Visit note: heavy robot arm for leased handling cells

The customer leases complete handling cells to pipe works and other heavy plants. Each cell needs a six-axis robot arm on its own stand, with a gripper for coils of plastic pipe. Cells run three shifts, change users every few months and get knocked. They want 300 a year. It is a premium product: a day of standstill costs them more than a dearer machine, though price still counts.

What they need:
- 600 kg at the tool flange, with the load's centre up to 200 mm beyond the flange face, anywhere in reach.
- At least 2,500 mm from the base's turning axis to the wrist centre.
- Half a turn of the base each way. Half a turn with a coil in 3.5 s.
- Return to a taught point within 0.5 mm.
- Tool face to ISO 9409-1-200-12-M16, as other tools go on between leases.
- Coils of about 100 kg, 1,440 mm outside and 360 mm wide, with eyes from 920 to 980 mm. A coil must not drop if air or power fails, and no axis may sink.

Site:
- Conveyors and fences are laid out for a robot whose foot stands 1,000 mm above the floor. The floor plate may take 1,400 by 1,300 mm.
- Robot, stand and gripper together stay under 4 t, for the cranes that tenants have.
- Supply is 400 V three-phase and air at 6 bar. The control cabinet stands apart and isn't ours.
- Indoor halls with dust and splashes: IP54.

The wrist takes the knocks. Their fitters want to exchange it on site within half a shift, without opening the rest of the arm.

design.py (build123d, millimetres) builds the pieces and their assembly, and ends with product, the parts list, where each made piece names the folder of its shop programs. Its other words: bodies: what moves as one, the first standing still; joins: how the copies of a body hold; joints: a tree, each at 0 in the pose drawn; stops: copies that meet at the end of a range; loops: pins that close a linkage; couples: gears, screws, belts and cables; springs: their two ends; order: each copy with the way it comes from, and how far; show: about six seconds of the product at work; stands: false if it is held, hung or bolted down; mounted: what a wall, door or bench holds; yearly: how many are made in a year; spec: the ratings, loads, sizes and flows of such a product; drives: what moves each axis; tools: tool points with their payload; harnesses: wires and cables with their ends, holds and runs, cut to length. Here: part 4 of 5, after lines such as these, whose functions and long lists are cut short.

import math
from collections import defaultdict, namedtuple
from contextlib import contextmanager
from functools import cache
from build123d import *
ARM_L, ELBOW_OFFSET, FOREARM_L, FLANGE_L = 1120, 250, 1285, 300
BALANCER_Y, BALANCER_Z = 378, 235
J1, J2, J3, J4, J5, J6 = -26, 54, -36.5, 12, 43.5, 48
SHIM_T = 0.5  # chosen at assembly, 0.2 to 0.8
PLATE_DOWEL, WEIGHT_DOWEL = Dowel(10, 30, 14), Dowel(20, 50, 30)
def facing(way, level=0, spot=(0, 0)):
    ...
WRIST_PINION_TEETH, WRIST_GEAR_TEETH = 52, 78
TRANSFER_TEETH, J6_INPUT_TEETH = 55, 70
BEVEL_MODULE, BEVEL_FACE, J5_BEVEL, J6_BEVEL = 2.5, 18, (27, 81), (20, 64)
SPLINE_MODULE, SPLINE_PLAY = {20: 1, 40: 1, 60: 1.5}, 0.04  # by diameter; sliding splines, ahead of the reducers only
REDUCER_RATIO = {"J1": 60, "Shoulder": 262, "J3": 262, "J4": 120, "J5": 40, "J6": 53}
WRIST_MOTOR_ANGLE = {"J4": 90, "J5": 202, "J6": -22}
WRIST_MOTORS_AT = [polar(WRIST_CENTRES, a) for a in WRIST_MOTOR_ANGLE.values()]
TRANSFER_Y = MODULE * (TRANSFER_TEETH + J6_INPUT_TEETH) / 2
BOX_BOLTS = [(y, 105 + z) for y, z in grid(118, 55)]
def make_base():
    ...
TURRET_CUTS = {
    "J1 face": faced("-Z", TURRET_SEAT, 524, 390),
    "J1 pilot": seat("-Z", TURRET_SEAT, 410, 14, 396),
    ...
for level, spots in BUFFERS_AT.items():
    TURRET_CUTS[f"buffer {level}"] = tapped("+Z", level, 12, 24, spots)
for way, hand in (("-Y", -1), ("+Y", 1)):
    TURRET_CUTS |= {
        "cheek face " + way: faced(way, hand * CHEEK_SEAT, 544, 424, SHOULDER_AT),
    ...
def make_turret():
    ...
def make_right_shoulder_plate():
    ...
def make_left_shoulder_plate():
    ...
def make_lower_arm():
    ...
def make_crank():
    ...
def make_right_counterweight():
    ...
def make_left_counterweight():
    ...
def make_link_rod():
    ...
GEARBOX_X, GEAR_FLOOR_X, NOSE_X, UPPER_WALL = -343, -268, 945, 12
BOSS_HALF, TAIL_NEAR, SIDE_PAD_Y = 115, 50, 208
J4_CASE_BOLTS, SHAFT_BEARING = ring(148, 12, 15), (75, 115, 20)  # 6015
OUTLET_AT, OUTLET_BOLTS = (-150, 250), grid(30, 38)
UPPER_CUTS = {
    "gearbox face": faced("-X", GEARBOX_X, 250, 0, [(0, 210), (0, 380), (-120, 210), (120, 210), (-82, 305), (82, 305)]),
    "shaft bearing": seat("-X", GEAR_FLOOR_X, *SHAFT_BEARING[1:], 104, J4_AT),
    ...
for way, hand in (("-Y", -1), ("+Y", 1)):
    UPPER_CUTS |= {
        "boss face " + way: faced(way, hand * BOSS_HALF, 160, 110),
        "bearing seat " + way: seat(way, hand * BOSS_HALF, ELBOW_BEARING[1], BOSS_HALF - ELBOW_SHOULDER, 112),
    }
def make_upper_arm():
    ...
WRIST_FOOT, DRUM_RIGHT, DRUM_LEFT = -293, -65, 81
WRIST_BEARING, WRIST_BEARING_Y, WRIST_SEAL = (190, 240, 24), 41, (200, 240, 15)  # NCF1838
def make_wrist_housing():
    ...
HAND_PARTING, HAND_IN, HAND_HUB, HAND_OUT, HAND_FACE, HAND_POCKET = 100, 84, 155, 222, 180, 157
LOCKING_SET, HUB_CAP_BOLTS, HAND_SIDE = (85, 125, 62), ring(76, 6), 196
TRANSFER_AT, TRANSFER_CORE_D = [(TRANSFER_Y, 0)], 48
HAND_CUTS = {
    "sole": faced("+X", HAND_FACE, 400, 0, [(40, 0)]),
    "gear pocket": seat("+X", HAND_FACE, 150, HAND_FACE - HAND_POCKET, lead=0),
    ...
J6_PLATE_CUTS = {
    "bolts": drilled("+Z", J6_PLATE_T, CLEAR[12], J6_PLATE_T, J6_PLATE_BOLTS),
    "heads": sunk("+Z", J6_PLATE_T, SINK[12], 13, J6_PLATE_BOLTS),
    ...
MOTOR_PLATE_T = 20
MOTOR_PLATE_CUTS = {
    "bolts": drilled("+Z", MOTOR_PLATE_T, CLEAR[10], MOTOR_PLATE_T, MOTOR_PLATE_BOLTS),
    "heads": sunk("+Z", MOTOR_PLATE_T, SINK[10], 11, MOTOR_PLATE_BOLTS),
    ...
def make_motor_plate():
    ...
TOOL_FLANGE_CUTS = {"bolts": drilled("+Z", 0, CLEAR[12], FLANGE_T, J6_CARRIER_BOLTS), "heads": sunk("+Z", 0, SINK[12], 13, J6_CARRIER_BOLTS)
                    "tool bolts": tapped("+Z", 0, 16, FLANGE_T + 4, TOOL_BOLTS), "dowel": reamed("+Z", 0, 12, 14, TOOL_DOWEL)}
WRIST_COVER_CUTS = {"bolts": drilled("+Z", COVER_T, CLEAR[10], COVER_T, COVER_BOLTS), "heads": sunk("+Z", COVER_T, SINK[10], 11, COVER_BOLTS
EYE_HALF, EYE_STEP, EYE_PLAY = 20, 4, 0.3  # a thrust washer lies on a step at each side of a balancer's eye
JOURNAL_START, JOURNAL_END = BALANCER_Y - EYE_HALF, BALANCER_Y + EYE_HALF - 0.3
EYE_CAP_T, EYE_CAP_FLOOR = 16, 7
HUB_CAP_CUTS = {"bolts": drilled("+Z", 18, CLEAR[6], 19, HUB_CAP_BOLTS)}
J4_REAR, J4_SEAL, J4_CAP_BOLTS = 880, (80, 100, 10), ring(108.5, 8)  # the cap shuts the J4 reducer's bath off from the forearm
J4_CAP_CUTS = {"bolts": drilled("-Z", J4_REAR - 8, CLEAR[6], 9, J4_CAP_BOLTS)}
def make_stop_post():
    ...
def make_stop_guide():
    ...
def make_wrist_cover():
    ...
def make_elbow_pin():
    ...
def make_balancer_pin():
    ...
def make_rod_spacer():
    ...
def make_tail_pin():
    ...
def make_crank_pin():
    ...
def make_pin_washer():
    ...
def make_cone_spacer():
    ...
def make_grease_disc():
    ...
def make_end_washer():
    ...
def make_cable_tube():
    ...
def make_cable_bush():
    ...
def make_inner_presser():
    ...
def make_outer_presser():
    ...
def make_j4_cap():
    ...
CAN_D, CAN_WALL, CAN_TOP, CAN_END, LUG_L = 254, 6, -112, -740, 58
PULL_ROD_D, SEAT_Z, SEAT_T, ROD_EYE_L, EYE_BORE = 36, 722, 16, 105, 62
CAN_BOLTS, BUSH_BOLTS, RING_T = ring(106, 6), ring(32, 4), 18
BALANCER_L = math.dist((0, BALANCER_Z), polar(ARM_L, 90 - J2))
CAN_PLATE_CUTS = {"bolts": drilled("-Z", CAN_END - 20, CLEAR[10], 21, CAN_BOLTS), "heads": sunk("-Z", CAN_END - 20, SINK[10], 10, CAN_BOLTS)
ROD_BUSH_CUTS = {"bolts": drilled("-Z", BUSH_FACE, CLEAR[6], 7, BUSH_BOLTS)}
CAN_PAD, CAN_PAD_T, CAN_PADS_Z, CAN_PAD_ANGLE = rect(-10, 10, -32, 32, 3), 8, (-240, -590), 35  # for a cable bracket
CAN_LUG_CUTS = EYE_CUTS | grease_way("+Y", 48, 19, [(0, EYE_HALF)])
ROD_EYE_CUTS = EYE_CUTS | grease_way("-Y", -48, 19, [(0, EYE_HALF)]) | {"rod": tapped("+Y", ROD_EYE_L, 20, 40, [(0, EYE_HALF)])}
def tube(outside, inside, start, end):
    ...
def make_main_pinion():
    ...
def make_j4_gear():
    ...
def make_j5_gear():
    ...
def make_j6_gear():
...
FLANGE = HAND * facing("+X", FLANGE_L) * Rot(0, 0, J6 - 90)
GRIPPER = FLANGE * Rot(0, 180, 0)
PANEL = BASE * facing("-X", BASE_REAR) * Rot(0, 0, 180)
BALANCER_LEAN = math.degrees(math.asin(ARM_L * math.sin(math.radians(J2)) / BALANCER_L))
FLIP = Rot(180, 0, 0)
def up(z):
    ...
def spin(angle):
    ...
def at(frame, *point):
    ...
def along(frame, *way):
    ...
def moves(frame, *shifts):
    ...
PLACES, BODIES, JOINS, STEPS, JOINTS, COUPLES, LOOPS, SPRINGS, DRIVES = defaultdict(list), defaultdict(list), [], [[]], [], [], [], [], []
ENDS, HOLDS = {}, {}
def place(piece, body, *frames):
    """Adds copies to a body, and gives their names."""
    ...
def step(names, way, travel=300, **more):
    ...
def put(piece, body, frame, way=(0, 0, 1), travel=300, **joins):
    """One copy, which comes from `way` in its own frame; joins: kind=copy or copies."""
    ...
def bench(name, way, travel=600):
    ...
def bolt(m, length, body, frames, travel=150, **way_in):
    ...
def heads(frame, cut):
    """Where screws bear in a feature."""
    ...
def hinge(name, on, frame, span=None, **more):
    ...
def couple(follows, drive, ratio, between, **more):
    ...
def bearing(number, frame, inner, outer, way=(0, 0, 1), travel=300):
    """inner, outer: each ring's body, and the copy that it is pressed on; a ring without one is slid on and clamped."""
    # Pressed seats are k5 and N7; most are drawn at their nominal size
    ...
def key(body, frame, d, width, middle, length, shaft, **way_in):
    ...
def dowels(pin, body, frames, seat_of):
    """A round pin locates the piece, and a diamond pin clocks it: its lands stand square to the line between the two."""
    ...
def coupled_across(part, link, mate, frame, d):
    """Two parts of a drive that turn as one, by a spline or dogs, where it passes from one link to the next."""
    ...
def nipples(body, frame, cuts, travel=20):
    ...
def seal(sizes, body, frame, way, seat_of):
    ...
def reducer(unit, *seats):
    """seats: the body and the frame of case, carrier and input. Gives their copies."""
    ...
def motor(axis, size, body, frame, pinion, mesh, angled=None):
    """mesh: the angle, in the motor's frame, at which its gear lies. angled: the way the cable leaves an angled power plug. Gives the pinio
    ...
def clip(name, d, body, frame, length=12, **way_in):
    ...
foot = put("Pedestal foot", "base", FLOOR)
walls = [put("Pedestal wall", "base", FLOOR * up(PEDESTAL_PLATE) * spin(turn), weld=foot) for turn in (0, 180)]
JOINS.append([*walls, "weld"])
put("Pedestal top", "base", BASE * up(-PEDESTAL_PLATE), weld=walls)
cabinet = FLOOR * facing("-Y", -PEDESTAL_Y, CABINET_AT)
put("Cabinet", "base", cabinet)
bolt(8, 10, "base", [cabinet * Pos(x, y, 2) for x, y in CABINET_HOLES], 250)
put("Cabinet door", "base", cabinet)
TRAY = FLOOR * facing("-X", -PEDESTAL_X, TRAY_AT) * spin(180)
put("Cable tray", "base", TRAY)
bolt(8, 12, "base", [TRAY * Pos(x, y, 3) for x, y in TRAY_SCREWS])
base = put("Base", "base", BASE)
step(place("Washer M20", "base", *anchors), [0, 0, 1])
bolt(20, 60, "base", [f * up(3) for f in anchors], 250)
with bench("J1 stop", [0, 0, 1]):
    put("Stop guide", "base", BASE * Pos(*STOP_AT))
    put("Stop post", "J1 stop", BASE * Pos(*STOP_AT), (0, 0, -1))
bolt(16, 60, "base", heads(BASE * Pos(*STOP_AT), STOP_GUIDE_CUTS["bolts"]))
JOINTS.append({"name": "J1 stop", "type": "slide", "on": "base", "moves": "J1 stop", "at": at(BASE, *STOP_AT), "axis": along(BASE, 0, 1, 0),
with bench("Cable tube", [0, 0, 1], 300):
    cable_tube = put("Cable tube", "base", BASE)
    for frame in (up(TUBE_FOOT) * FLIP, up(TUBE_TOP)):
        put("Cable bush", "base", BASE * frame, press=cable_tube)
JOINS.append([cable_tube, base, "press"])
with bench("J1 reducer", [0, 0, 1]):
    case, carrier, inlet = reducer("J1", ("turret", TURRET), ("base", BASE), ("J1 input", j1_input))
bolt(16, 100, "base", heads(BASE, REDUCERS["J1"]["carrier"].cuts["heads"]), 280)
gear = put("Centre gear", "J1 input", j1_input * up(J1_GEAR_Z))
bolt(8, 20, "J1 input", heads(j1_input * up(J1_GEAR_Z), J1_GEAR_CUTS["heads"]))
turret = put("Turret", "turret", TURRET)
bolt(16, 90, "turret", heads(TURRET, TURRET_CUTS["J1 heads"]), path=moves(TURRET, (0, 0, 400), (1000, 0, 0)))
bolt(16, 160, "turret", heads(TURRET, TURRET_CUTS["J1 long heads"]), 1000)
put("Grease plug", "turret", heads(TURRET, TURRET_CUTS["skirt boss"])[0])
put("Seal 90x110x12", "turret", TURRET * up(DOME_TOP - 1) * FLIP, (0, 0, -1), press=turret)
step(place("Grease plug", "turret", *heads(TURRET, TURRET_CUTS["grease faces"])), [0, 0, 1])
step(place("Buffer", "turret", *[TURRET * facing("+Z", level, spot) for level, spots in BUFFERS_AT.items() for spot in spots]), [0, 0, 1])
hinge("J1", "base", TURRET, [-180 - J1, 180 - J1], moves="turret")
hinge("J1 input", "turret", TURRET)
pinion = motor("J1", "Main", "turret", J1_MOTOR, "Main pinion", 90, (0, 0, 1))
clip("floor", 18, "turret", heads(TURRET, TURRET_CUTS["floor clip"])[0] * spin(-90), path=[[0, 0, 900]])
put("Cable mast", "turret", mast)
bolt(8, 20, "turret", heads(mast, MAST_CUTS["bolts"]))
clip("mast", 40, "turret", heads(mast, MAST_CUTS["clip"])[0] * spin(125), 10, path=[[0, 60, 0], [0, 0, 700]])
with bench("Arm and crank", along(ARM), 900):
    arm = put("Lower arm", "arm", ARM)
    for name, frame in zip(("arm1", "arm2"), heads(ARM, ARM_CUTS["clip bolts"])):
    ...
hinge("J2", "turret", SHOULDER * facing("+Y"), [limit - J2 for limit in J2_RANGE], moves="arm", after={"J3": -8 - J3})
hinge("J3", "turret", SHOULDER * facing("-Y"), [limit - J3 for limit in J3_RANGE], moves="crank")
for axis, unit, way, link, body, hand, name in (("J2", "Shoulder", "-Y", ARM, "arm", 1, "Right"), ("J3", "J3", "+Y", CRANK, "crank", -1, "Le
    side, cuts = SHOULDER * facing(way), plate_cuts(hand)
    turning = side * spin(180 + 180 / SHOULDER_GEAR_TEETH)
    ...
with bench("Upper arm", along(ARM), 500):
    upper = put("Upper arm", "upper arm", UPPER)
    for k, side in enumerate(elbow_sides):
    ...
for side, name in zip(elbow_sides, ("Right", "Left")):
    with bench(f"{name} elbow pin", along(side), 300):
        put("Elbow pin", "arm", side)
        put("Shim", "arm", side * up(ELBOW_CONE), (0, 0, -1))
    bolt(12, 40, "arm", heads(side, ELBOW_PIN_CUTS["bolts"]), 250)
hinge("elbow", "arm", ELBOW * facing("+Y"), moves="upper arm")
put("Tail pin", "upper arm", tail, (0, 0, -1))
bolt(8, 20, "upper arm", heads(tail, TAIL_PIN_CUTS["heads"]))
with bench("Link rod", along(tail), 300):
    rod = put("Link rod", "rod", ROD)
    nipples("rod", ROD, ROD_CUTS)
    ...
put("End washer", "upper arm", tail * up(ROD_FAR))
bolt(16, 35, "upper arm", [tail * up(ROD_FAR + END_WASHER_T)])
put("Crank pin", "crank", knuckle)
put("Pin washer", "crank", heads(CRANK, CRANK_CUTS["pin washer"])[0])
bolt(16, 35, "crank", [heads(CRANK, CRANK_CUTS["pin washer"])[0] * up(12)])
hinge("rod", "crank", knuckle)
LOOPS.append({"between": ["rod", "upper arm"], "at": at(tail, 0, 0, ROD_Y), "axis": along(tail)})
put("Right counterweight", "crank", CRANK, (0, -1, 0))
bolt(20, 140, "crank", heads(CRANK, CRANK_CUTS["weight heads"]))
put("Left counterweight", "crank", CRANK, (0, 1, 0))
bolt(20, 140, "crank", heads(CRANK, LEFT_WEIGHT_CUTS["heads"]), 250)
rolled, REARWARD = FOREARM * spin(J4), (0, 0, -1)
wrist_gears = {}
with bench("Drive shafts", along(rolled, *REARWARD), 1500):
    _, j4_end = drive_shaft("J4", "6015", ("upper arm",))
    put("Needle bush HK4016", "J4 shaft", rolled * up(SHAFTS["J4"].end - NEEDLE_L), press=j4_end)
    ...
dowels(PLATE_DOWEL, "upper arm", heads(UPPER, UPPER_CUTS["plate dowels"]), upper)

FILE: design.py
motor_plate = FOREARM * up(GEARBOX_X) * Rot(0, 180, 0)
put("Motor plate", "upper arm", motor_plate, travel=100)
bolt(10, 25, "upper arm", heads(motor_plate, MOTOR_PLATE_CUTS["heads"]))
step(place("Grease plug", "upper arm", *heads(motor_plate, MOTOR_PLATE_CUTS["grease ports"])), along(motor_plate))

# ---- wrist, built on the bench as a closed unit
neck, cross, tool, output = WRIST * facing("-X"), WRIST * facing("+Y"), HAND * facing("+X"), HAND * facing("+Y")
j5_input, idler = cross * spin(180), cross * spin(180 + 180 / J6_BEVEL[1])
transfer = HAND * facing("+X", 0, TRANSFER_AT[0])
TRANSFER_TURN = 180 - J5 * J6_BEVEL[1] / J6_BEVEL[0]
transfer_shaft, j6_input = transfer * spin(TRANSFER_TURN), tool * spin((180 - (TRANSFER_TURN - 180) * TRANSFER_TEETH) / J6_INPUT_TEETH)
with bench("Wrist", along(FOREARM), 400):
    wrist = put("Wrist housing", "wrist", WRIST)
    with bench("Pinion cartridge", along(neck), 300):
        cartridge = put("Neck sleeve", "wrist", neck)
        seal((58, 72, 8), "wrist", neck * up(NECK_GAP[1] - 4) * FLIP, -1, cartridge)
        with bench("Pinions", along(neck, 0, 0, -1), 200):
            j5_pinion = put("J5 bevel pinion", "J5 bevel", neck)
            put("Needle bush HK2516", "J5 bevel", neck * up(BEVELS["J5 bevel pinion"].front), (0, 0, -1), press=j5_pinion)
            j6_pinion = put("J6 shank pinion", "J6 bevel", neck, (0, 0, -1))
            put("Shim 20x24", "J6 bevel", neck * up(PINION_BEARING_Z - SHIM_T))
            bearing("61804", neck * up(PINION_BEARING_Z), ("J6 bevel",), ("J5 bevel",))
            put("Circlip 32", "J5 bevel", neck * up(CIRCLIP_Z), snap=j5_pinion)
            put("Circlip 20", "J6 bevel", neck * up(CIRCLIP_Z), snap=j6_pinion)
            put("Spline coupling", "J6 bevel", neck, glue=j6_pinion)  # retaining compound keeps it with the wrist
            put("Shim 50x58", "J5 bevel", neck * up(NECK_Z[0] - SHIM_T))
            bearing("7010", neck * up(NECK_Z[0]), ("J5 bevel",), ("wrist", cartridge))
            put("Neck spacer", "J5 bevel", neck)
        bearing("7010", neck * up(NECK_GAP[1]), ("J5 bevel",), ("wrist", cartridge))
        put("Lock nut", "J5 bevel", neck * up(NECK_Z[1]))
    bolt(6, 20, "wrist", heads(neck, NECK_SLEEVE_CUTS["bolts"]))
    with bench("J4 reducer", along(neck), 300):
        _, j4_carrier, j4_inlet = reducer("J4", ("upper arm", FOREARM), ("wrist", rolled), ("J4 shaft", rolled))
    bolt(12, 120, "wrist", heads(rolled, REDUCERS["J4"]["carrier"].cuts["heads"]))
    seal(J4_SEAL, "upper arm", FOREARM * up(J4_REAR - 12), -1, put("J4 cap", "upper arm", FOREARM, REARWARD))
    bolt(6, 20, "upper arm", heads(FOREARM, J4_CAP_CUTS["bolts"]))
    with bench("J5 reducer", along(cross, 0, 0, -1), 400):
        _, j5_carrier, j5_inlet = reducer("J5", ("wrist", cross), ("hand", output), ("J5 input", j5_input))
        put("Shim 112x148", "J5 input", j5_input * up(-52 - SHIM_T))
        j5_gear = put("J5 bevel gear", "J5 input", j5_input * FLIP, (0, 0, -1))
        bolt(6, 20, "J5 input", heads(j5_input * FLIP, J5_GEAR_CUTS["heads"]))
        j5_output = put("J5 output shaft", "hand", output, (0, 0, -1), 400)
        bolt(12, 30, "hand", heads(output, J5_OUTPUT_CUTS["heads"]))
    cover = WRIST * facing("-Y", J5_CASE_Y)
    put("Wrist cover", "wrist", cover)
    bolt(10, 100, "wrist", heads(cover, WRIST_COVER_CUTS["heads"]))
    step(place("Grease plug", "wrist", *heads(cover, WRIST_COVER_CUTS["grease ports"])), along(cover))
    put("Shim 85x92", "hand", output * up(IDLER_Y[0] - SHIM_T))
    with bench("Idler", along(cross), 250):
        idler_gears = [put("J6 bevel gear", "idler gear", idler), put("J6 bevel gear", "idler", idler * up(TRANSFER_Y) * FLIP, (0, 0, -1))]
        bearing("61817", idler * up(IDLER_Y[0]), ("hand",), ("idler gear", idler_gears[0]), (0, 0, -1))
        put("Idler spacer", "hand", output * up(IDLER_Y[0] + IDLER_BEARING[2]))
        bearing("61817", idler * up(IDLER_Y[1] - IDLER_BEARING[2]), ("hand",), ("idler", idler_gears[1]))
    put("Shim 85x92", "hand", output * up(IDLER_Y[1]))
    put("Hub spacer", "hand", output)
    bearing("NCF1838", output * up(WRIST_BEARING_Y), ("hand", "J6 housing-1"), ("wrist", wrist))
    seal(WRIST_SEAL, "wrist", cross * up(DRUM_LEFT) * FLIP, -1, wrist)
    with bench("J6 housing", along(cross), 400):
        hand_housing = put("J6 housing", "hand", HAND)
        transfer_pinion = step(place("J6 bevel pinion", "transfer", transfer_shaft), None, path=moves(HAND, (-20, 0, 0), (0, -300, 0)))
        with bench("Transfer shaft", along(transfer), 200):
            shaft = put("Transfer shaft", "transfer", transfer_shaft, press=transfer_pinion)
            bearing("6206", transfer * up(HAND_POCKET - 16), ("transfer", shaft), ("hand", hand_housing), (0, 0, -1))
            put("Transfer spacer", "transfer", transfer, (0, 0, -1))
            bearing("6206", transfer * up(100), ("transfer", shaft), ("hand", hand_housing), (0, 0, -1))
            put("Pinion spacer", "transfer", transfer, (0, 0, -1))
            put("Shim 20x36", "transfer", transfer * up(PINION_BACK), (0, 0, -1))
            key("transfer", transfer_shaft, *TRANSFER_KEYWAYS[0], shaft)
            key("transfer", transfer_shaft, 25, 8, 169, 14, shaft)
        retainers = heads(HAND, HAND_CUTS["bearing screws"])
        step(place("Washer M4", "hand", *retainers), along(transfer))
        step(place("Button screw", "hand", *[f * up(1) for f in retainers]), along(transfer))
        transfer_gear = put("Transfer gear", "transfer", transfer_shaft * up(161), press=shaft)
        nipples("hand", HAND, HAND_CUTS)
    put("Locking assembly", "hand", output * up(HAND_OUT - LOCKING_SET[2]), clamp=[j5_output, hand_housing])
    put("Hub cap", "hand", output * up(HAND_OUT))
    bolt(6, 30, "hand", heads(output * up(HAND_OUT), HUB_CAP_CUTS["bolts"]))
    dowels(PLATE_DOWEL, "hand", heads(HAND, HAND_CUTS["plate dowels"]), hand_housing)
    put("J6 plate", "hand", tool * up(HAND_FACE))
    bolt(12, 25, "hand", heads(tool * up(HAND_FACE), J6_PLATE_CUTS["heads"]))
    with bench("J6 reducer", along(tool), 200):
        j6_output = FLANGE * up(-FLANGE_L)
        _, j6_carrier, j6_inlet = reducer("J6", ("hand", tool), ("flange", j6_output), ("J6 input", j6_input))
        j6_gear = put("J6 input gear", "J6 input", j6_input * up(161), REARWARD, press=j6_inlet)  # a pin through the centre port backs the shaft on the press
        put("Grease plug", "flange", heads(j6_output, REDUCERS["J6"]["carrier"].cuts["centre port"])[0])
    bolt(10, 70, "hand", heads(tool, REDUCERS["J6"]["case"].cuts["heads"]))
    with bench("Tool flange", along(FLANGE), 300):
        put("Dowel 12x30", "flange", heads(FLANGE, TOOL_FLANGE_CUTS["dowel"])[0] * up(-13), press=put("Tool flange", "flange", FLANGE))
    bolt(12, 30, "flange", heads(FLANGE, TOOL_FLANGE_CUTS["heads"]))
for frame, spot in zip(heads(UPPER, UPPER_CUTS["reducer heads"]), J4_CASE_BOLTS):  # each is laid beside the forearm, and slid in
    frame, way_in = frame * up(-UPPER_CUTS["reducer heads"].depth), moves(FOREARM, (0, 0, -150), (3 * spot[0], 3 * spot[1], 0))
    step(place("Spherical washer", "upper arm", frame), None, path=way_in)
    bolt(10, 90, "upper arm", [frame * up(0.55)], path=way_in)
hinge("J4", "upper arm", FOREARM * up(NOSE_X), [-360 - J4, 360 - J4], moves="wrist")
hinge("J5", "wrist", cross, [-122 - J5, 122 - J5], moves="hand")
hinge("J6", "hand", FLANGE, [-360 - J6, 360 - J6], moves="flange")
in_neck = FOREARM * up(FOREARM_L - PINION_BEARING_Z)
for name, on, frame in (("J4 shaft", "upper arm", FOREARM), ("J5 bevel", "wrist", in_neck), ("J6 bevel", "wrist", in_neck), ("J5 input", "wrist", cross), ("idler", "hand", cross), ("transfer", "hand", transfer), ("J6 input", "hand", tool)):
    hinge(name, on, frame)
couple("J4 shaft", "J4", -REDUCER_RATIO["J4"], [j4_inlet, j4_carrier], unit=True)
couple("J5 input", "J5", -REDUCER_RATIO["J5"], [j5_inlet, j5_carrier], unit=True)
couple("J5 bevel", "J5 input", -J5_BEVEL[1] / J5_BEVEL[0], [j5_pinion, j5_gear])
couple("J6 input", "J6", REDUCER_RATIO["J6"], [j6_inlet, j6_carrier], unit=True)
couple("transfer", "J6 input", -J6_INPUT_TEETH / TRANSFER_TEETH, [transfer_gear, j6_gear])
couple("idler", "transfer", J6_BEVEL[0] / J6_BEVEL[1], [idler_gears[1], transfer_pinion])
coupled_across("idler gear", "wrist", "idler", idler * up(TRANSFER_Y / 2), IDLER_BEARING[1] + 5)
couple("J6 bevel", "idler gear", J6_BEVEL[1] / J6_BEVEL[0], [j6_pinion, idler_gears[0]])
for axis in ("J5", "J6"):
    coupled_across(f"{axis} shaft", "upper arm", f"{axis} bevel", rolled * up(SHAFTS[axis].end - 10), SHAFTS[axis].d - 2 * SPLINE_MODULE[SHAFTS[axis].d])
WRIST_MOTOR = {}
for (axis, angle), (y, z) in zip(WRIST_MOTOR_ANGLE.items(), WRIST_MOTORS_AT):
    WRIST_MOTOR[axis] = motor_plate * Pos(-y, z, MOTOR_PLATE_T)
    mesh = -angle - (180 + (angle - J4) * WRIST_GEAR_TEETH) / WRIST_PINION_TEETH
    couple(f"{axis} rotor", f"{axis} shaft", WRIST_GEAR_TEETH / WRIST_PINION_TEETH, [motor(axis, "Wrist", "upper arm", WRIST_MOTOR[axis], f"{axis} pinion", mesh, (0, 0, -1)), wrist_gears[axis]])

# ---- balancers, closed on the bench
for hand, way, name in ((-1, "-Y", "right"), (1, "+Y", "left")):
    can, pull = f"{name} balancer", f"{name} balancer rod"
    low = SHOULDER * Pos(0, hand * BALANCER_Y, BALANCER_Z) * Rot(0, BALANCER_LEAN, 0)
    high = low * up(BALANCER_L)
    pins = (SHOULDER * facing(way, 0, (0, BALANCER_Z)), ELBOW * facing(way))
    for body, pin in zip(("turret", "arm"), pins):
        put("Thrust washer", body, pin * up(JOURNAL_START - EYE_STEP))
    with bench(can, along(pins[0]), 500):
        barrel = put("Balancer tube", can, high)
        head = put("Balancer head", can, high, weld=barrel)
        lug = put("Balancer lug", can, high * facing("-Y", EYE_HALF), (0, 1, 0), weld=head)
        for z in CAN_PADS_Z:
            put("Balancer pad", can, high * spin(hand * CAN_PAD_ANGLE) * facing("-X", -CAN_D / 2, (0, z)), travel=30, weld=barrel)
        with bench(pull, along(high, 0, 0, -1), 700):
            put("Balancer rod", pull, low)
            put("Spring seat", pull, low)
            bolt(20, 60, pull, [low * up(SEAT_Z + SEAT_T)])
            put("Stud M20x70", pull, low * up(ROD_EYE_L + 35), (0, 0, -1))
        for piece, foot, top in (("Outer spring", CAN_END + RING_T, SEAT_Z), ("Inner spring", CAN_END, SEAT_Z - 6)):
            SPRINGS.append({"copy": put(piece, can, high * up(foot), (0, 0, -1), 700), "from": [can, at(high, 0, 0, foot)], "to": [pull, at(low, 0, 0, top)]})
        put("Balancer ring", can, high, (0, 0, -1), weld=barrel)  # welded in while a press holds the outer spring back: the unit is never opened
        with bench(f"{name} end plate", along(high, 0, 0, -1), 300):
            put("Rod bush", can, high, (0, 0, -1), press=put("Balancer plate", can, high))
            bolt(6, 16, can, heads(high, ROD_BUSH_CUTS["bolts"]))
        bolt(10, 25, can, heads(high, CAN_PLATE_CUTS["heads"]))
        eye = put("Rod eye", pull, low * facing("-Y", EYE_HALF), (0, -1, 0))
        bearing("NA6908", pins[0] * up(JOURNAL_START), ("turret",), (pull, eye))
        bearing("NA6908", pins[1] * up(JOURNAL_START), ("arm",), (can, lug))
        nipples(pull, low * facing("-Y", EYE_HALF), ROD_EYE_CUTS)
        nipples(can, high * facing("-Y", EYE_HALF), CAN_LUG_CUTS)
    for body, pin in zip(("turret", "arm"), pins):
        cap = pin * up(BALANCER_Y + EYE_HALF)
        with bench(f"{name} {body} cap", along(cap), 300):
            put("Eye cap", body, cap)
            put("Thrust washer", body, cap * up(EYE_PLAY), (0, 0, -1))
        bolt(12, 25, body, [cap * up(EYE_CAP_FLOOR)])
    hinge(can, "arm", high * facing("+Y"))
    JOINTS.append({"name": pull, "type": "slide", "on": can, "moves": pull, "at": at(high, 0, 0, CAN_END), "axis": along(high)})
    LOOPS.append({"between": [pull, "turret"], "at": at(low), "axis": [0, 1, 0]})

# ---- gripper: a MIG-welded frame
front, back = FRAME_Y
bottom, top = FRAME_Z
ACROSS, DEEP = Rot(0, 90, 0), Rot(90, 0, 0)


def weld_on(piece, frame, way, *others, body="flange"):
    name = step(place(piece, body, GRIPPER * frame), along(GRIPPER, *way), 100)
    JOINS.extend([name, other, "weld"] for other in others)
    return name


with bench("Gripper", along(FLANGE), 400):
    low_rail = weld_on("Frame rail", Pos(0, back, bottom) * ACROSS, (0, 0, 1))
    posts, bearers = {}, []
    for hand in (-1, 1):
        x = hand * FRAME_X
        posts[hand, back] = weld_on("Frame post", Pos(x, back, sum(FRAME_Z) / 2), (hand, 0, 0), low_rail)
        ties = [weld_on("Frame tie", Pos(x, sum(FRAME_Y) / 2, z) * DEEP, (0, -1, 0), posts[hand, back]) for z in FRAME_Z]
        posts[hand, front] = weld_on("Frame post", Pos(x, front, sum(FRAME_Z) / 2), (0, -1, 0), *ties)
    front_rail = weld_on("Frame rail", Pos(0, front, bottom) * ACROSS, (0, -1, 0), posts[-1, front], posts[1, front])
    top_rail = weld_on("Frame rail", Pos(0, back, top) * ACROSS, (0, 1, 0), posts[-1, back], posts[1, back])
    for hand in (-1, 1):
        stub = weld_on("Frame stub", Pos(hand * (FRAME_X + BEARER_X - TUBE_SIDE) / 2, front, top) * ACROSS, (0, 0, 1), posts[hand, front])
        bearers.append(weld_on("Frame tie", Pos(hand * BEARER_X, sum(FRAME_Y) / 2, top) * DEEP, (0, 0, 1), stub, top_rail))
    weld_on("Frame bridge", Pos(0, -172, top) * ACROSS, (0, 0, 1), *bearers)
    adapter = weld_on("Adapter plate", up(-ADAPTER_T), (0, 0, -1), *bearers)
    hangers = [weld_on("Frame stub", Pos(hand * 160, -112, -ADAPTER_T - TUBE_L["Frame stub"] / 2), (0, 0, -1), adapter) for hand in (-1, 1)]
    box_plate, top_shelf, low_shelf = facing("-Y", -137, (0, -215)), Pos(0, SLIDE_Y, TUBE_SIDE), up(bottom + TUBE_SIDE / 2)
    weld_on("Box plate", box_plate, (0, -1, 0), *hangers)
    weld_on("Low shelf", low_shelf, (0, -1, 0), low_rail, front_rail)
    weld_on("Top shelf", top_shelf, (0, 0, 1), top_rail)
    weld_on("Saddle plate", Pos(0, SLIDE_Y, LOWER_JAWS.shelf - JAW_T), (0, 1, 0), low_rail)
    FIELD_BOXES = [GRIPPER * box_plate * up(SHELF_T)] + [GRIPPER * low_shelf * Pos(hand * SENSOR_BOX_X, 0, SHELF_T) * spin(90) for hand in (-1, 1)]
    for frame in FIELD_BOXES:
        put("Field box", "flange", frame, travel=150)
        bolt(6, 100, "flange", [frame * Pos(x, y, FIELD_BOX[2] - 17) for x, y in FIELD_BOLTS])
    VALVES_AT = GRIPPER * low_shelf * Pos(0, -120, SHELF_T)
    put("Valve terminal", "flange", VALVES_AT, (0, -1, 0))
    bolt(6, 16, "flange", [VALVES_AT * Pos(x, y, 10) for x, y in VALVE_BOLTS])
    JAW_TRAVEL = {}
    for name, pair, hand in (("left jaw", UPPER_JAWS, -1), ("right jaw", UPPER_JAWS, 1), ("lower left jaw", LOWER_JAWS, -1), ("lower right jaw", LOWER_JAWS, 1)):
        rail, carriage, slide = (GRIPPER * Pos(hand * x, SLIDE_Y, pair.shelf) * spin(90 - 90 * hand * pair.side) for x in (pair.rail, pair.x, pair.slide))
        put("Guide rail", "flange", rail, travel=60)
        bolt(8, 30, "flange", heads(rail, RAIL_CUTS["heads"]))
        step(place("Carriage", name, carriage), along(GRIPPER, hand, 0, 0), 200)
        with bench(f"{name} cylinder", along(slide), 150):
            unit = place("Slide body", "flange", slide) + place("Slide yoke", name, carriage * Pos(UPPER_JAWS.slide - UPPER_JAWS.x, 0))
            step(unit, None)
            put("Jaw block", name, carriage * up(CARRIAGE[2]), (-1, 0, 0))
        bolt(8, 110, "flange", [slide * Pos(x, y, SLIDE_BODY[2] - 12) for x, y in SLIDE_BOLTS])
        bolt(8, 60, name, heads(carriage * up(CARRIAGE[2]), JAW_BLOCK_CUTS["bolts"]))
        jaw = facing("+Y", SLIDE_Y + JAW_BLOCK[1] / 2, (hand * pair.x, pair.shelf + FINGER_Z)) * spin(180)
        with bench(name, along(GRIPPER * jaw), 200):
            finger = weld_on("Finger", jaw * up(JAW_T), (0, 1, 0), weld_on("Jaw plate", jaw, (0, 1, 0), body=name), body=name)
            weld_on("Finger lip", jaw * up(JAW_T + FINGER_L), (0, 1, 0), finger, body=name)
        bolt(10, 30, name, heads(GRIPPER * jaw, JAW_CUTS["bolts"]))
        # The lower jaws' range ends on the coil; without one they run on to the cylinder's end
        JOINTS.append({"name": name, "type": "slide", "on": "flange", "moves": name, "at": at(carriage, 0, 0, RAIL[2]), "axis": along(GRIPPER, -hand, 0, 0), "range": [0, pair.opens]})
        DRIVES.append({"joint": name, "by": unit, "rated": 990, "peak": 1170, "speed": 300})  # bore 50 at 6 bar, pulling and pushing
        JAW_TRAVEL[name] = pair.opens
bolt(16, 40, "flange", heads(GRIPPER * up(-ADAPTER_T), ADAPTER_CUTS["bolts"]))

# ---- clips, outlet and connector box
for name, way in (("right", "-Y"), ("left", "+Y")):
    clip(name, 18, "turret", heads(TURRET, TURRET_CUTS["cheek clip " + way])[0] * spin(15 if way == "-Y" else 165))
clip("side", 28, "upper arm", heads(UPPER, UPPER_CUTS["side clip"])[0] * spin(90))
clip("top", 28, "upper arm", heads(UPPER, UPPER_CUTS["top clips"])[0] * spin(90))
clip("hose1", 28, "upper arm", heads(UPPER, UPPER_CUTS["equipment bolts"])[2] * spin(165))
clip("hose2", 28, "upper arm", heads(UPPER, UPPER_CUTS["nose clip"])[0] * spin(90))
clip("hose3", 28, "hand", heads(HAND, HAND_CUTS["hose clip"])[0] * spin(90))
OUTLET = UPPER * facing("-Y", -SIDE_PAD_Y, OUTLET_AT)
put("Tool outlet", "upper arm", OUTLET, travel=30)
bolt(6, 16, "upper arm", [OUTLET * Pos(x, y, 5) for x, y in OUTLET_BOLTS], 30)
with bench("Connector box", along(PANEL), 300):
    put("Connector box", "base", PANEL)
    entry = PANEL * Pos(*ENTRY_AT) * FLIP
    HOLDS["base"] = {"by": put("Cable entry", "base", entry), "at": at(entry, 0, 0, ENTRY_T / 2), "along": along(entry)}
    bolt(5, 25, "base", [entry * Pos(x, y, ENTRY_T) for x, y in ENTRY_SCREWS])
bolt(8, 25, "base", [PANEL * Pos(x, y, BOX_FLOOR) for x, y in BOX_BOLTS])
BOARD = PANEL * Pos(*BOARD_AT, BOARD_Z)
put("Encoder board", "base", BOARD)

bolt(3, 8, "base", [BOARD * Pos(x, y, 1.6) for x, y in BOARD_HOLES])
OUTSIDE = PANEL * up(BOX_DEPTH + PANEL_T)
with bench("Panel", along(PANEL), 200):
    panel = put("Connector panel", "base", PANEL * up(BOX_DEPTH))
    for piece, spots, feature in (("Panel socket", SOCKETS_AT, "socket screws"), ("Battery case", CASES_AT, "case screws")):
        step(place(piece, "base", *[OUTSIDE * Pos(*spot) for spot in spots]), along(PANEL))
        bolt(4, 8, "base", [f * up(4) for f in heads(PANEL * up(BOX_DEPTH), PANEL_CUTS[feature])])
    step(place("Air inlet", "base", *[OUTSIDE * Pos(*spot) for spot in INLETS_AT]), along(PANEL))
    put("Blanking plug", "base", OUTSIDE * Pos(*INLETS_AT[1], 22), press="Air inlet-2")  # the spare inlet's collet grips it
    step(place("Nut M16", "base", *[OUTSIDE * Pos(*spot, -PANEL_T) * FLIP for spot in INLETS_AT]), along(PANEL, 0, 0, -1))
    earth_stud = bolt(6, 20, "base", [OUTSIDE * Pos(*EARTH_AT, -PANEL_T) * FLIP])
    put("Nut M6", "base", OUTSIDE * Pos(*EARTH_AT))
bolt(6, 16, "base", [OUTSIDE * Pos(*spot) for spot in PANEL_SCREWS])
for spot in CASES_AT:
    step(place("Cell", "base", *[OUTSIDE * Pos(*spot) * Pos(0, y, 4 - 61.5) for y in (-17.5, 17.5)]), along(PANEL))
    put("Battery lid", "base", OUTSIDE * Pos(*spot, 4))
    bolt(4, 16, "base", [f * up(8) for f in heads(OUTSIDE * Pos(*spot), CASE_CUTS["lid screws"])])
step(place("Hood", "base", *[OUTSIDE * Pos(*spot, 28) for spot in SOCKETS_AT]), along(PANEL))
put("Nut M6", "base", OUTSIDE * Pos(*EARTH_AT, EARTH_LUG_Z + 1))
COIL = GRIPPER * facing("+Y", COIL_Y, (0, COIL_Z))
with bench("Coil", along(COIL)):
    coil = put("Pipe coil", "flange", COIL)
    for k in range(STRAPS):
        JOINS.append([step(place("Strap", "flange", COIL * spin(FIRST_STRAP + 360 * k / STRAPS)), None, in_place="tied"), coil, "tie"])


# ================================================================ wiring
# The controller stands in a cabinet of its own; all rails come from it through the two sockets on the connector panel.
#   Motors    400 V, from six servo amplifiers: J1 to J3 up to 18 A without end (56 A peak), J4 to J6 up to 12 A (40 A peak); power socket, screened 4 x 4 or 4 x 2.5, M23 plug.
#   Brakes    90 V DC, up to 0.6 A each, from the brake relays; a 0.75 pair in each motor's cable. They close by spring.
#   Encoders  5 V, 0.1 A each, from the axis card; signal socket, encoder board (fuse 1.1 A), screened twisted pairs all the way, M12 plug.
#             Each screen has a pin; the board joins them, and its mounting pads bond them to the earthed box.
#   Backup    6 V, under 1 mA, from four D cells in the panel, through a fuse of 0.1 A and a diode on the encoder board.
#   Gripper   24 V, 1 A and a bus pair, from the I/O unit; signal socket, tool outlet, field box, valve terminal with its pressure switch,
#             and two boxes that read each jaw's position sensor. Air at 6 bar takes the same way.
#   Stop      the two-channel stop circuit (pendant, cabinet, fence) drops the amplifiers' contactors and the brake relays in the controller.
# The robot cables are torsion cables for 450 degrees in half a metre. They lie loose and greased in J1's bushes, and take its 180 over the half metre on its axis.
MOTOR_AMPS = {"J1": 10, "J2": 13, "J3": 18, "J4": 9, "J5": 12, "J6": 9}  # without end, at full payload: J3 and J5 hold its weight
MOTOR_CORES = [("{}_U", "black"), ("{}_V", "brown"), ("{}_W", "grey"), ("PE", "green-yellow"), ("{}_BRAKE+", "white 0.75 mm2"), ("{}_BRAKE-", "blue 0.75 mm2")]
MOTOR_PINS = (1, 2, 6, 3, 4, 5)  # of these cores in the six-pole M23 plug, whose third contact is its earth
TOOL_NETS, TOOL_COLOURS = ["+24V", "BUS_L", "0V", "BUS_H"], ["brown", "white", "blue", "black"]  # pins 1 to 4 of an A-coded M12 socket
SUPPLY_NETS = ("+5V", "GND", "+24V", "0V")
COLOURS = ["brown", "blue", "pink", "green", "yellow", "grey", "white", "red", "black", "violet", "orange", "green", "yellow", "grey"]


def end(name, on, by, frame, point, out, **more):
    ENDS[name] = {"on": on, "by": by, "at": at(frame, *point), "out": along(frame, *out)} | more


def lead(frame, *points):
    return [at(frame, *point) for point in points]


def cable(kind, d, start, finish, cores):
    return {"kind": kind, "d": d, "from": start, "to": finish, "cores": [[net, str(a), str(b), colour, amps] for net, a, b, colour, amps in cores]}


def tool_cable(start, finish, first=1):
    return cable("4x0.34 screened robot cable", 6, start, finish, [(net, first + k, k + 1, TOOL_COLOURS[k], 1 if net in SUPPLY_NETS else 0.05) for k, net in enumerate(TOOL_NETS)])


def signal_cores(nets, supply_mm2):
    return [(net, k + 1, k + 1, COLOURS[k % len(COLOURS)] + f" {supply_mm2} mm2" * (net in SUPPLY_NETS), 1 if net in SUPPLY_NETS else 0.05) for k, net in enumerate(nets)]


def hose(start, finish, d=8):
    return {"kind": "black PU hose", "d": d, "from": start, "to": finish}


def harness(name, runs, cables=(), wires=(), **more):
    stops = {stop for run in runs for stop in (run["via"] if isinstance(run, dict) else run) if isinstance(stop, str)}
    return {"name": name, "ends": {k: v for k, v in ENDS.items() if k in stops}, "holds": {k: v for k, v in HOLDS.items() if k in stops}, "runs": runs, "cables": list(cables), "wires": list(wires)} | more


def tied(*via):
    return {"via": list(via), "cover": "ties"}


INWARD, OUTWARD = (0, 0, -1), (0, 0, 1)
end("power", "Connector panel-1", "heavy-duty 36", OUTSIDE, (*SOCKETS_AT[0], -16), INWARD, drawn="Panel socket-1", amps=40, mm2=6)
end("signal", "Connector panel-1", "heavy-duty 24", OUTSIDE, (*SOCKETS_AT[1], -16), INWARD, drawn="Panel socket-2")
end("air", "Air inlet-1", "fitting", OUTSIDE, (*INLETS_AT[0], -20), INWARD)
end("outlet", "Tool outlet-1", "M12 4", OUTLET, (-39, 12, 30), (-1, 0, 0))
end("outlet air", "Tool outlet-1", "fitting", OUTLET, (-39, -12, 30), (-1, 0, 0))
ENDS |= {f"X{k}": {"board": "Encoder board-1", "ref": f"J{k}", "keyed": "numbered sleeves"} for k in range(1, 9)}
HOLDS["fan"] = {"at": at(PANEL, 90, 135, 72), "along": along(PANEL, 1, 0, 0.4)}

ROBOT_RUNS = [
    tied("power", 262, "base"), ["signal", 210, "base"], ["air", 260, *lead(PANEL, (120, 150, 80)), "base"], tied("fan", 145, "base"),
    ["X7", 375, *lead(PANEL, (130, 110, 80), (-10, 150, 60)), "signal"],
    *[[f"X{k + 1}", length, "fan"] for k, length in enumerate((90, 122, 135, 160, 175, 200))],
    ["base", 1070, *lead(BASE, (-130, 0, 62), (-30, 0, 105), (0, 0, 200), (0, 0, 470)), "mast"],
    ["mast", 400, *lead(TURRET, (135, -50, 760), (60, -30, 842)), "J1p"], ["mast", 330, *lead(TURRET, (95, -40, 740), (30, 0, 810)), "J1e"],
    tied("mast", 475, *lead(TURRET, (140, -130, 700), (190, -280, 645), (215, -345, 605)), "right"),
    ["right", 440, *lead(TURRET, (370, -400, 630), (355, -590, 690)), "J2p"], ["right", 570, *lead(TURRET, (380, -400, 625), (360, -660, 720)), "J2e"],
    tied("mast", 550, *lead(TURRET, (150, -40, 680), (200, 0, 580), (205, 70, 410)), "floor", 590, *lead(TURRET, (205, 240, 450), (196, 205, 570), (196, 280, 645), (215, 345, 605)), "left"),
    ["left", 440, *lead(TURRET, (370, 400, 630), (355, 590, 690)), "J3p"], ["left", 570, *lead(TURRET, (380, 400, 625), (360, 660, 720)), "J3e"],
    tied("mast", 860, *lead(SHOULDER, (-180, -64, -130), (-10, -66, 10)), "arm1", 365, "arm2", 1005, *lead(UPPER, (-20, 0, -40), (-200, -10, 5)), "tail",
         605, *lead(UPPER, (-470, 10, 5), (-470, 130, 5), (-400, 215, 70)), "side", 370, *lead(UPPER, (-253, 170, 410)), "top"),
    ["side", 435, *lead(UPPER, (-320, 215, 365), (-460, 145, 355)), "J6p"], ["side", 590, *lead(UPPER, (-330, 215, 390), (-620, 140, 385)), "J6e"],
    ["top", 415, *lead(UPPER, (-320, -85, 500), (-450, -25, 518)), "J4p"], ["top", 515, *lead(UPPER, (-320, -65, 495), (-500, -45, 510), (-630, -30, 540)), "J4e"],
    ["top", 455, *lead(UPPER, (-320, -115, 470), (-460, -122, 375)), "J5p"], ["top", 595, *lead(UPPER, (-320, -135, 465), (-620, -135, 390)), "J5e"],
    ["top", 420, *lead(UPPER, (-270, -160, 420), (-300, -230, 310)), "outlet"], ["top", 530, *lead(UPPER, (-250, -170, 420), (-320, -245, 290)), "outlet air"],
]
ROBOT_CABLES, POWER_CORES = [tool_cable("signal", "outlet", len(SIGNAL_PINS) + 1), hose("air", "outlet air")], []
SIGNAL_CORES = signal_cores(SIGNAL_PINS + TOOL_NETS, 2.5)
ROBOT_CABLES.append(cable("7x2x0.14+2x0.34 screened twisted pair cable", 7.5, "X7", "signal", signal_cores(SIGNAL_PINS, 0.34)))
for k, (axis, rated) in enumerate(MOTOR_AMPS.items()):
    section, d = (4, 11.9) if k < 3 else (2.5, 10.1)
    cores = [(net.format(axis), 6 * k + n + 1, MOTOR_PINS[n], colour, amps) for n, ((net, colour), amps) in enumerate(zip(MOTOR_CORES, [rated] * 3 + [0, 0.6, 0.6]))]
    POWER_CORES += [(net, pin, pin, colour, amps) for net, pin, _, colour, amps in cores]
    ROBOT_CABLES += [cable(f"4x{section}+2x0.75 screened robot cable", d, "power", axis + "p", cores),
                     cable("3x2x0.25 screened twisted pair robot cable", 5.8, f"X{k + 1}", axis + "e", [(net.format(axis), n + 1, n + 1, COLOURS[n], 0.1) for n, net in enumerate(ENCODER_PINS)])]

for k, spot in enumerate(CASES_AT):
    end(f"cells{k + 1}", f"Battery case-{k + 1}", "lead", OUTSIDE, (*spot, -60), INWARD, row=along(OUTSIDE, 0, 1, 0), pitch=3)
HOLDS["fork"] = {"at": at(PANEL, 205, 66, 48), "along": along(PANEL, 0, -1, 0)}
HARNESSES = [
    harness("Robot", ROBOT_RUNS, ROBOT_CABLES, after="Encoder board-1"),
    harness("Battery leads", [["X8", 36, "fork"], ["fork", 90, "cells1"], ["fork", 90, "cells2"]],
            wires=[["BAT", "X8.1", "cells1.1", "AWG24 red", 0.01], ["LINK", "cells1.2", "cells2.1", "AWG24 white", 0.01], ["GND", "X8.2", "cells2.2", "AWG24 black", 0.01]], after="Encoder board-1"),
]

# ---- from the controller: along the floor, up the tray, to the panel
end("power hood", "Panel socket-1", "heavy-duty 36", OUTSIDE, (*SOCKETS_AT[0], 108), OUTWARD, drawn="Hood-1", amps=40, mm2=6)
end("signal hood", "Panel socket-2", "heavy-duty 24", OUTSIDE, (*SOCKETS_AT[1], 108), OUTWARD, drawn="Hood-2")
end("air hood", "Air inlet-1", "fitting", OUTSIDE, (*INLETS_AT[0], 22), OUTWARD)
end("earth hood", earth_stud, "ring M6", OUTSIDE, (*EARTH_AT, EARTH_LUG_Z), (0, -1, 0), row=along(OUTSIDE))
for x, (name, d, length, bow, more) in zip(TRAY_BARS, (
        ("power", 26.6, 740, [(-168, 35, 220), (-190, -115, 160), (-212, -260, 15)], {"cables": [cable("24x4+12x0.75 screened cable", 26.6, "power hood", "power open", POWER_CORES)]}),
        ("signal", 13.5, 680, [(-98, 50, 180), (-135, -70, 100), (-180, -200, -8)], {"cables": [cable("8x2x0.25+4x2.5 twisted pair cable, each pair screened", 13.5, "signal hood", "signal open", SIGNAL_CORES)]}),
        ("earth", 7.3, 605, [(15, 40, 20), (-30, -30, 30), (-140, -180, -10)], {"wires": [["PE", "earth hood.1", "earth open.1", "16 mm2 green-yellow"]]}),
        ("air", 8, 765, [(150, 130, 80), (40, -30, 60), (-110, -190, -10)], {"cables": [hose("air hood", "air open")]}))):
    for tie, y in ((" high", 100), (" low", -100)):
        HOLDS[name + tie] = {"tie": "Cable tray-1", "at": at(TRAY, x, y, 9.5 + d / 2), "along": along(TRAY, 0, -1, 0)}
    ENDS[name + " open"] = {"by": "open", "at": at(TRAY, x, PEDESTAL_PLATE + 2 + d / 2 - TRAY_AT[1], 300), "out": along(TRAY, *INWARD)}
    HARNESSES.append(harness(name.title() + " supply", [[name + " hood", length, *lead(OUTSIDE, *bow), name + " high", 200, name + " low", 500, name + " open"]], after="Hood-2", **more))
end("cabinet", "Cabinet-1", "lead", cabinet, (-110, -CABINET[1] / 2, 110), (0, -1, 0))  # the cell's own field bus
ENDS["cabinet open"] = {"by": "open", "at": at(cabinet, -200, PEDESTAL_PLATE + 9 - CABINET_AT[1], 200), "out": along(cabinet, *INWARD)}
HARNESSES.append(harness("Cabinet supply", [{"via": ["cabinet", 720, *lead(cabinet, (-160, -400, 30), (-200, -640, 25)), "cabinet open"], "cover": "conduit 10"}], [tool_cable("cabinet", "cabinet open")]))

# ---- to the gripper, and on it
end("tool", "Tool outlet-1", "lead", OUTLET, (62, 0, 28), (1, 0, 0))
end("gripper", "Field box-1", "M12 4", FIELD_BOXES[0], (-FIELD_BOX[0] / 2, 0, 45), (-1, 0, 0))
end("gripper air", "Valve terminal-1", "fitting", VALVES_AT, (-150, -VALVES[1] / 2, 30), (0, -1, 0))
HOLDS["frame"] = {"tie": "Frame stub-1", "at": at(GRIPPER, -320, front - TUBE_SIDE / 2 - 15, top), "along": along(GRIPPER, 1, 0, 0)}
# The last stretch winds round the J6 reducer, and takes 1500 of its length at the far end of J6's travel
DRESS_PACK = ["tool", 223, "hose1", 1035, *lead(UPPER, (330, -165, 95), (510, -165, 75), (670, -165, 145), (760, -140, 330)), "hose2",
              1420, *lead(UPPER, (850, 350, 440), (1030, 520, 470)), *lead(HAND, (-110, 320, 260)), "hose3",
              1950, *lead(GRIPPER, (-380, -40, 240), (-380, 100, 520), (-390, 0, 760), (-440, -250, 560), (-470, -300, 150)), "frame"]
HARNESSES.append(harness("Tool hose", [{"via": DRESS_PACK, "cover": "conduit 21"}, ["frame", 410, *lead(GRIPPER, (-240, -295, -50), (-260, -230, -170)), "gripper"],
                                      ["frame", 740, *lead(GRIPPER, (-215, -300, -80), (-160, -285, -470)), "gripper air"]], [tool_cable("tool", "gripper"), hose("tool", "gripper air")]))
end("valves", "Valve terminal-1", "M12 4", VALVES_AT, (0, -VALVES[1] / 2, 30), (0, -1, 0))
for k, (hand, name) in enumerate(((-1, "left"), (1, "right"))):
    end(f"{name} box", f"Field box-{k + 2}", "M12 4", FIELD_BOXES[k + 1], (-90, 0, FIELD_BOX[2]), OUTWARD)
    for tie, z in ((" foot", -420), (" head", -120)):
        HOLDS[name + tie] = {"tie": posts[hand, back], "at": at(GRIPPER, hand * (FRAME_X - TUBE_SIDE / 2 - 9), back, z), "along": along(GRIPPER)}
    low = "lower " + name
    runs = {name: [tied(name + " foot", 300, name + " head")], low: []}
    for jaw, pair, cylinder, port, inlet in ((name, UPPER_JAWS, k + 1, 110, -40), (low, LOWER_JAWS, k + 3, 30, 40)):
        side = GRIPPER * Pos(hand * pair.slide, SLIDE_Y - SLIDE_BODY[1] / 2, pair.shelf + SLIDE_AXIS)
        for way, offset in ((" out", 0), (" in", 40)):
            end(jaw + " valve" + way, "Valve terminal-1", "fitting", VALVES_AT, (hand * (port + offset), VALVES[1] / 2, 30), (0, 1, 0))
            end(jaw + way, f"Slide body-{cylinder}", "fitting", side, (hand * (2 * offset - 40), 0, 0), (0, -1, 0))
        end(jaw + " sensor", f"Slide body-{cylinder}", "M8 4", side, (hand * 80, 0, -12), (0, -1, 0))
        end(jaw + " input", f"Field box-{k + 2}", "M8 4", FIELD_BOXES[k + 1], (70, hand * inlet, FIELD_BOX[2]), OUTWARD, keyed="numbered sleeves")
    for way, offset in ((" out", 0), (" in", 40)):
        runs[name] += [[name + " valve" + way, 585 - offset / 2, *lead(GRIPPER, (hand * 220, 150, -535), (hand * 400, 190, -520)), name + " foot"], [name + " head", 345 - offset / 2, *lead(GRIPPER, (hand * (390 + offset), 150, 30)), name + way]]
        runs[low].append([low + " valve" + way, 320 + offset / 2, low + way])
    runs[name] += [[name + " input", 180, name + " foot"], [name + " head", 315, *lead(GRIPPER, (hand * 450, 140, 30)), name + " sensor"]]
    runs[low].append([low + " input", 210, low + " sensor"])
    for jaw in runs:
        sensor = cable("3x0.25 sensor cable", 4, jaw + " input", jaw + " sensor", [("+24V", 1, 1, "brown", 0.05), ("0V", 3, 3, "blue", 0.05), ("POSITION", 4, 4, "black", 0.02)])
        lines = [hose(jaw + " valve" + way, jaw + way) for way in (" out", " in")] + [sensor]
        if jaw == name:
            HARNESSES.append(harness(f"{name.title()} jaw air", runs[jaw], lines))
        else:
            HARNESSES += [harness(line["to"].capitalize(), [run], [line]) for run, line in zip(runs[jaw], lines)]
for name, x, length in (("left box", -80, 360), ("valves", 0, 235), ("right box", 80, 360)):
    end("to " + name, "Field box-1", "M12 4", FIELD_BOXES[0], (x, -FIELD_BOX[1] / 2, 55), (0, -1, 0), keyed="numbered sleeves")
    HARNESSES.append(harness(f"Bus to {name}", [["to " + name, length, name]], [tool_cable("to " + name, name)]))


def copies(piece, shape):
    return [frame * shape for frame in PLACES[piece]]


if __name__ == "__main__":
    assembly = Compound(children=[
        *copies("Pedestal foot", make_pedestal_foot()),  # Pedestal foot
        *copies("Pedestal wall", make_pedestal_wall()),  # Pedestal wall
        *copies("Pedestal top", make_pedestal_top()),  # Pedestal top
        *copies("Cabinet", make_cabinet()),  # Cabinet
        *copies("Screw M8x10", make_screw(8, 10)),  # Screw M8x10
        *copies("Cabinet door", make_cabinet_door()),  # Cabinet door
        *copies("Cable tray", make_cable_tray()),  # Cable tray
        *copies("Screw M8x12", make_screw(8, 12)),  # Screw M8x12
        *copies("Base", make_base()),  # Base
        *copies("Washer M20", tube(37, 21, 0, 3)),  # Washer M20
        *copies("Screw M20x60", make_screw(20, 60)),  # Screw M20x60
        *copies("Stop guide", make_stop_guide()),  # Stop guide
        *copies("Stop post", make_stop_post()),  # Stop post
        *copies("Screw M16x60", make_screw(16, 60)),  # Screw M16x60
        *copies("Cable tube", make_cable_tube()),  # Cable tube
        *copies("Cable bush", make_cable_bush()),  # Cable bush
        *copies("J1 reducer case", make_reducer("J1", "case")),  # J1 reducer case
        *copies("J1 reducer carrier", make_reducer("J1", "carrier")),  # J1 reducer carrier
        *copies("J1 reducer input", make_reducer("J1", "input")),  # J1 reducer input
        *copies("O-ring 412x3", make_o_ring(412, 3)),  # O-ring 412x3
        *copies("Grease plug", make_grease_plug()),  # Grease plug
        *copies("O-ring 330x3", make_o_ring(330, 3)),  # O-ring 330x3
        *copies("Key 10x20", make_key(10, 20)),  # Key 10x20
        *copies("Screw M16x100", make_screw(16, 100)),  # Screw M16x100
        *copies("Centre gear", make_centre_gear()),  # Centre gear
        *copies("Turret", make_turret()),  # Turret
        *copies("Screw M16x90", make_screw(16, 90)),  # Screw M16x90
        *copies("Screw M16x160", make_screw(16, 160)),  # Screw M16x160
        *copies("Seal 90x110x12", make_seal(90, 110, 12)),  # Seal 90x110x12
        *copies("Buffer", make_buffer()),  # Buffer
        *copies("Main motor housing", make_motor_housing(MOTOR_L["Main"])),  # Main motor housing
        *copies("Main motor stator", make_motor_stator(MOTOR_L["Main"])),  # Main motor stator
        *copies("Main motor brake", make_motor_brake(MOTOR_L["Main"])),  # Main motor brake
        *copies("Main motor cover", make_motor_cover(MOTOR_L["Main"])),  # Main motor cover
        *copies("Main motor encoder", make_motor_encoder(MOTOR_L["Main"])),  # Main motor encoder
        *copies("Main motor rotor", make_motor_rotor(MOTOR_L["Main"])),  # Main motor rotor
        *copies("O-ring 120x3", make_o_ring(120, 3)),  # O-ring 120x3
        *copies("Key 10x32", make_key(10, 32)),  # Key 10x32
        *copies("Main pinion", make_main_pinion()),  # Main pinion
        *copies("Shaft washer", tube(40, 10.5, 0, 3)),  # Shaft washer
        *copies("Screw M10x25", make_screw(10, 25)),  # Screw M10x25
        *copies("Screw M12x35", make_screw(12, 35)),  # Screw M12x35
        *copies("Clip 18", make_clip(18)),  # Clip 18
        *copies("Screw M6x12", make_screw(6, 12)),  # Screw M6x12
        *copies("Cable mast", make_cable_mast()),  # Cable mast
        *copies("Screw M8x20", make_screw(8, 20)),  # Screw M8x20
        *copies("Clip 40", make_clip(40)),  # Clip 40
        *copies("Screw M6x10", make_screw(6, 10)),  # Screw M6x10
        *copies("Lower arm", make_lower_arm()),  # Lower arm
        *copies("Clip 28", make_clip(28)),  # Clip 28
        *copies("Crank", make_crank()),  # Crank
        *copies("Bearing RB20025 inner", make_bearing_ring("RB20025", "inner")),  # Bearing RB20025 inner
        *copies("Bearing RB20025 outer", make_bearing_ring("RB20025", "outer")),  # Bearing RB20025 outer
        *copies("Outer presser", make_outer_presser()),  # Outer presser
        *copies("Seal 210x240x15", make_seal(210, 240, 15)),  # Seal 210x240x15
        *copies("Screw M8x25", make_screw(8, 25)),  # Screw M8x25
        *copies("Dowel 20x50", make_dowel(WEIGHT_DOWEL)),  # Dowel 20x50
        *copies("Diamond pin 20x50", make_diamond_pin(WEIGHT_DOWEL)),  # Diamond pin 20x50
        *copies("Inner presser", make_inner_presser()),  # Inner presser
        *copies("Shoulder reducer case", make_reducer("Shoulder", "case")),  # Shoulder reducer case
        *copies("Shoulder reducer carrier", make_reducer("Shoulder", "carrier")),  # Shoulder reducer carrier
        *copies("Shoulder reducer input", make_reducer("Shoulder", "input")),  # Shoulder reducer input
        *copies("O-ring 359x3", make_o_ring(359, 3)),  # O-ring 359x3
        *copies("O-ring 200x3", make_o_ring(200, 3)),  # O-ring 200x3
        *copies("Key 8x18", make_key(8, 18)),  # Key 8x18
        *copies("Shoulder gear", make_shoulder_gear()),  # Shoulder gear
        *copies("Screw M12x50", make_screw(12, 50)),  # Screw M12x50
        *copies("Right shoulder plate", make_right_shoulder_plate()),  # Right shoulder plate
        *copies("Balancer pin", make_balancer_pin()),  # Balancer pin
        *copies("Screw M16x50", make_screw(16, 50)),  # Screw M16x50
        *copies("Plug guard", make_plug_guard()),  # Plug guard
        *copies("Screw M4x10", make_screw(4, 10)),  # Screw M4x10
        *copies("J3 reducer case", make_reducer("J3", "case")),  # J3 reducer case
        *copies("J3 reducer carrier", make_reducer("J3", "carrier")),  # J3 reducer carrier
        *copies("J3 reducer input", make_reducer("J3", "input")),  # J3 reducer input
        *copies("Left shoulder plate", make_left_shoulder_plate()),  # Left shoulder plate
        *copies("Upper arm", make_upper_arm()),  # Upper arm
        *copies("Grease disc", make_grease_disc()),  # Grease disc
        *copies("Bearing 30214 inner", make_taper_cone(TAPERS["30214"])),  # Bearing 30214 inner
        *copies("Bearing 30214 outer", make_taper_cup(TAPERS["30214"])),  # Bearing 30214 outer
        *copies("Seal 100x125x12", make_seal(100, 125, 12)),  # Seal 100x125x12
        *copies("Grease nipple", make_grease_nipple()),  # Grease nipple
        *copies("Elbow pin", make_elbow_pin()),  # Elbow pin
        *copies("Shim", tube(90, 70.2, 0, SHIM_T)),  # Shim
        *copies("Screw M12x40", make_screw(12, 40)),  # Screw M12x40
        *copies("Tail pin", make_tail_pin()),  # Tail pin
        *copies("Link rod", make_link_rod()),  # Link rod
        *copies("Bearing 30210 inner", make_taper_cone(TAPERS["30210"])),  # Bearing 30210 inner
        *copies("Bearing 30210 outer", make_taper_cup(TAPERS["30210"])),  # Bearing 30210 outer
        *copies("Seal 70x90x10", make_seal(70, 90, 10)),  # Seal 70x90x10
        *copies("Rod spacer", make_rod_spacer()),  # Rod spacer
        *copies("Cone spacer", make_cone_spacer()),  # Cone spacer
        *copies("End washer", make_end_washer()),  # End washer
        *copies("Screw M16x35", make_screw(16, 35)),  # Screw M16x35
        *copies("Crank pin", make_crank_pin()),  # Crank pin
        *copies("Pin washer", make_pin_washer()),  # Pin washer
        *copies("Right counterweight", make_right_counterweight()),  # Right counterweight
        *copies("Screw M20x140", make_screw(20, 140)),  # Screw M20x140
        *copies("Left counterweight", make_left_counterweight()),  # Left counterweight
        *copies("J4 shaft", make_j4_shaft()),  # J4 shaft
        *copies("J4 spline end", make_j4_spline_end()),  # J4 spline end
        *copies("Key 18x36", make_key(18, 36)),  # Key 18x36
        *copies("J4 gear", make_j4_gear()),  # J4 gear
        *copies("Bearing 6015 inner", make_bearing_ring("6015", "inner")),  # Bearing 6015 inner
        *copies("Bearing 6015 outer", make_bearing_ring("6015", "outer")),  # Bearing 6015 outer
        *copies("Needle bush HK4016", tube(47, 40.04, 0, NEEDLE_L)),  # Needle bush HK4016
        *copies("J5 shaft", make_j5_shaft()),  # J5 shaft
        *copies("J5 spline end", make_j5_spline_end()),  # J5 spline end
        *copies("Key 12x32", make_key(12, 32)),  # Key 12x32
        *copies("J5 gear", make_j5_gear()),  # J5 gear
        *copies("Bearing 61911 inner", make_bearing_ring("61911", "inner")),  # Bearing 61911 inner
        *copies("Bearing 61911 outer", make_bearing_ring("61911", "outer")),  # Bearing 61911 outer
        *copies("Steady bush", make_steady_bush()),  # Steady bush
        *copies("J6 shaft", make_j6_shaft()),  # J6 shaft
        *copies("J6 spline end", make_j6_spline_end()),  # J6 spline end
        *copies("Key 6x28", make_key(6, 28)),  # Key 6x28
        *copies("J6 gear", make_j6_gear()),  # J6 gear
        *copies("Bearing 61907 inner", make_bearing_ring("61907", "inner")),  # Bearing 61907 inner
        *copies("Bearing 61907 outer", make_bearing_ring("61907", "outer")),  # Bearing 61907 outer
        *copies("Shim 20x24", make_shim(20, 24)),  # Shim 20x24
        *copies("Bearing 6004 inner", make_bearing_ring("6004", "inner")),  # Bearing 6004 inner
        *copies("Bearing 6004 outer", make_bearing_ring("6004", "outer")),  # Bearing 6004 outer
        *copies("Dowel 10x30", make_dowel(PLATE_DOWEL)),  # Dowel 10x30
        *copies("Diamond pin 10x30", make_diamond_pin(PLATE_DOWEL)),  # Diamond pin 10x30
        *copies("Motor plate", make_motor_plate()),  # Motor plate
        *copies("Wrist housing", make_wrist_housing()),  # Wrist housing
        *copies("Neck sleeve", make_neck_sleeve()),  # Neck sleeve
        *copies("Seal 58x72x8", make_seal(58, 72, 8)),  # Seal 58x72x8
        *copies("J5 bevel pinion", make_j5_bevel_pinion()),  # J5 bevel pinion
        *copies("Needle bush HK2516", tube(32, 25.04, 0, NEEDLE_L)),  # Needle bush HK2516
        *copies("J6 shank pinion", make_j6_shank_pinion()),  # J6 shank pinion
        *copies("Bearing 61804 inner", make_bearing_ring("61804", "inner")),  # Bearing 61804 inner
        *copies("Bearing 61804 outer", make_bearing_ring("61804", "outer")),  # Bearing 61804 outer
        *copies("Circlip 32", make_circlip(33.7, 28)),  # Circlip 32
        *copies("Circlip 20", make_circlip(23.6, 19)),  # Circlip 20
        *copies("Spline coupling", make_spline_coupling()),  # Spline coupling
        *copies("Shim 50x58", make_shim(50, 58)),  # Shim 50x58
        *copies("Bearing 7010 inner", make_bearing_ring("7010", "inner")),  # Bearing 7010 inner
        *copies("Bearing 7010 outer", make_bearing_ring("7010", "outer")),  # Bearing 7010 outer
        *copies("Neck spacer", make_neck_spacer()),  # Neck spacer
        *copies("Lock nut", make_lock_nut()),  # Lock nut
        *copies("Screw M6x20", make_screw(6, 20)),  # Screw M6x20
        *copies("J4 reducer case", make_reducer("J4", "case")),  # J4 reducer case
        *copies("J4 reducer carrier", make_reducer("J4", "carrier")),  # J4 reducer carrier
        *copies("J4 reducer input", make_reducer("J4", "input")),  # J4 reducer input
        *copies("O-ring 256x3", make_o_ring(256, 3)),  # O-ring 256x3
        *copies("O-ring 184x3", make_o_ring(184, 3)),  # O-ring 184x3
        *copies("Screw M12x120", make_screw(12, 120)),  # Screw M12x120
        *copies("J4 cap", make_j4_cap()),  # J4 cap
        *copies("Seal 80x100x10", make_seal(80, 100, 10)),  # Seal 80x100x10
        *copies("J5 reducer case", make_reducer("J5", "case")),  # J5 reducer case
        *copies("J5 reducer carrier", make_reducer("J5", "carrier")),  # J5 reducer carrier
        *copies("J5 reducer input", make_reducer("J5", "input")),  # J5 reducer input
        *copies("O-ring 224x3", make_o_ring(224, 3)),  # O-ring 224x3
        *copies("Shim 112x148", make_shim(112, 148, J5_GEAR_BOLTS)),  # Shim 112x148
        *copies("J5 bevel gear", make_j5_bevel_gear()),  # J5 bevel gear
        *copies("J5 output shaft", make_j5_output_shaft()),  # J5 output shaft
        *copies("Screw M12x30", make_screw(12, 30)),  # Screw M12x30
        *copies("Wrist cover", make_wrist_cover()),  # Wrist cover
        *copies("Screw M10x100", make_screw(10, 100)),  # Screw M10x100
        *copies("Shim 85x92", make_shim(85, 92)),  # Shim 85x92
        *copies("J6 bevel gear", make_j6_bevel_gear()),  # J6 bevel gear
        *copies("Bearing 61817 inner", make_bearing_ring("61817", "inner")),  # Bearing 61817 inner
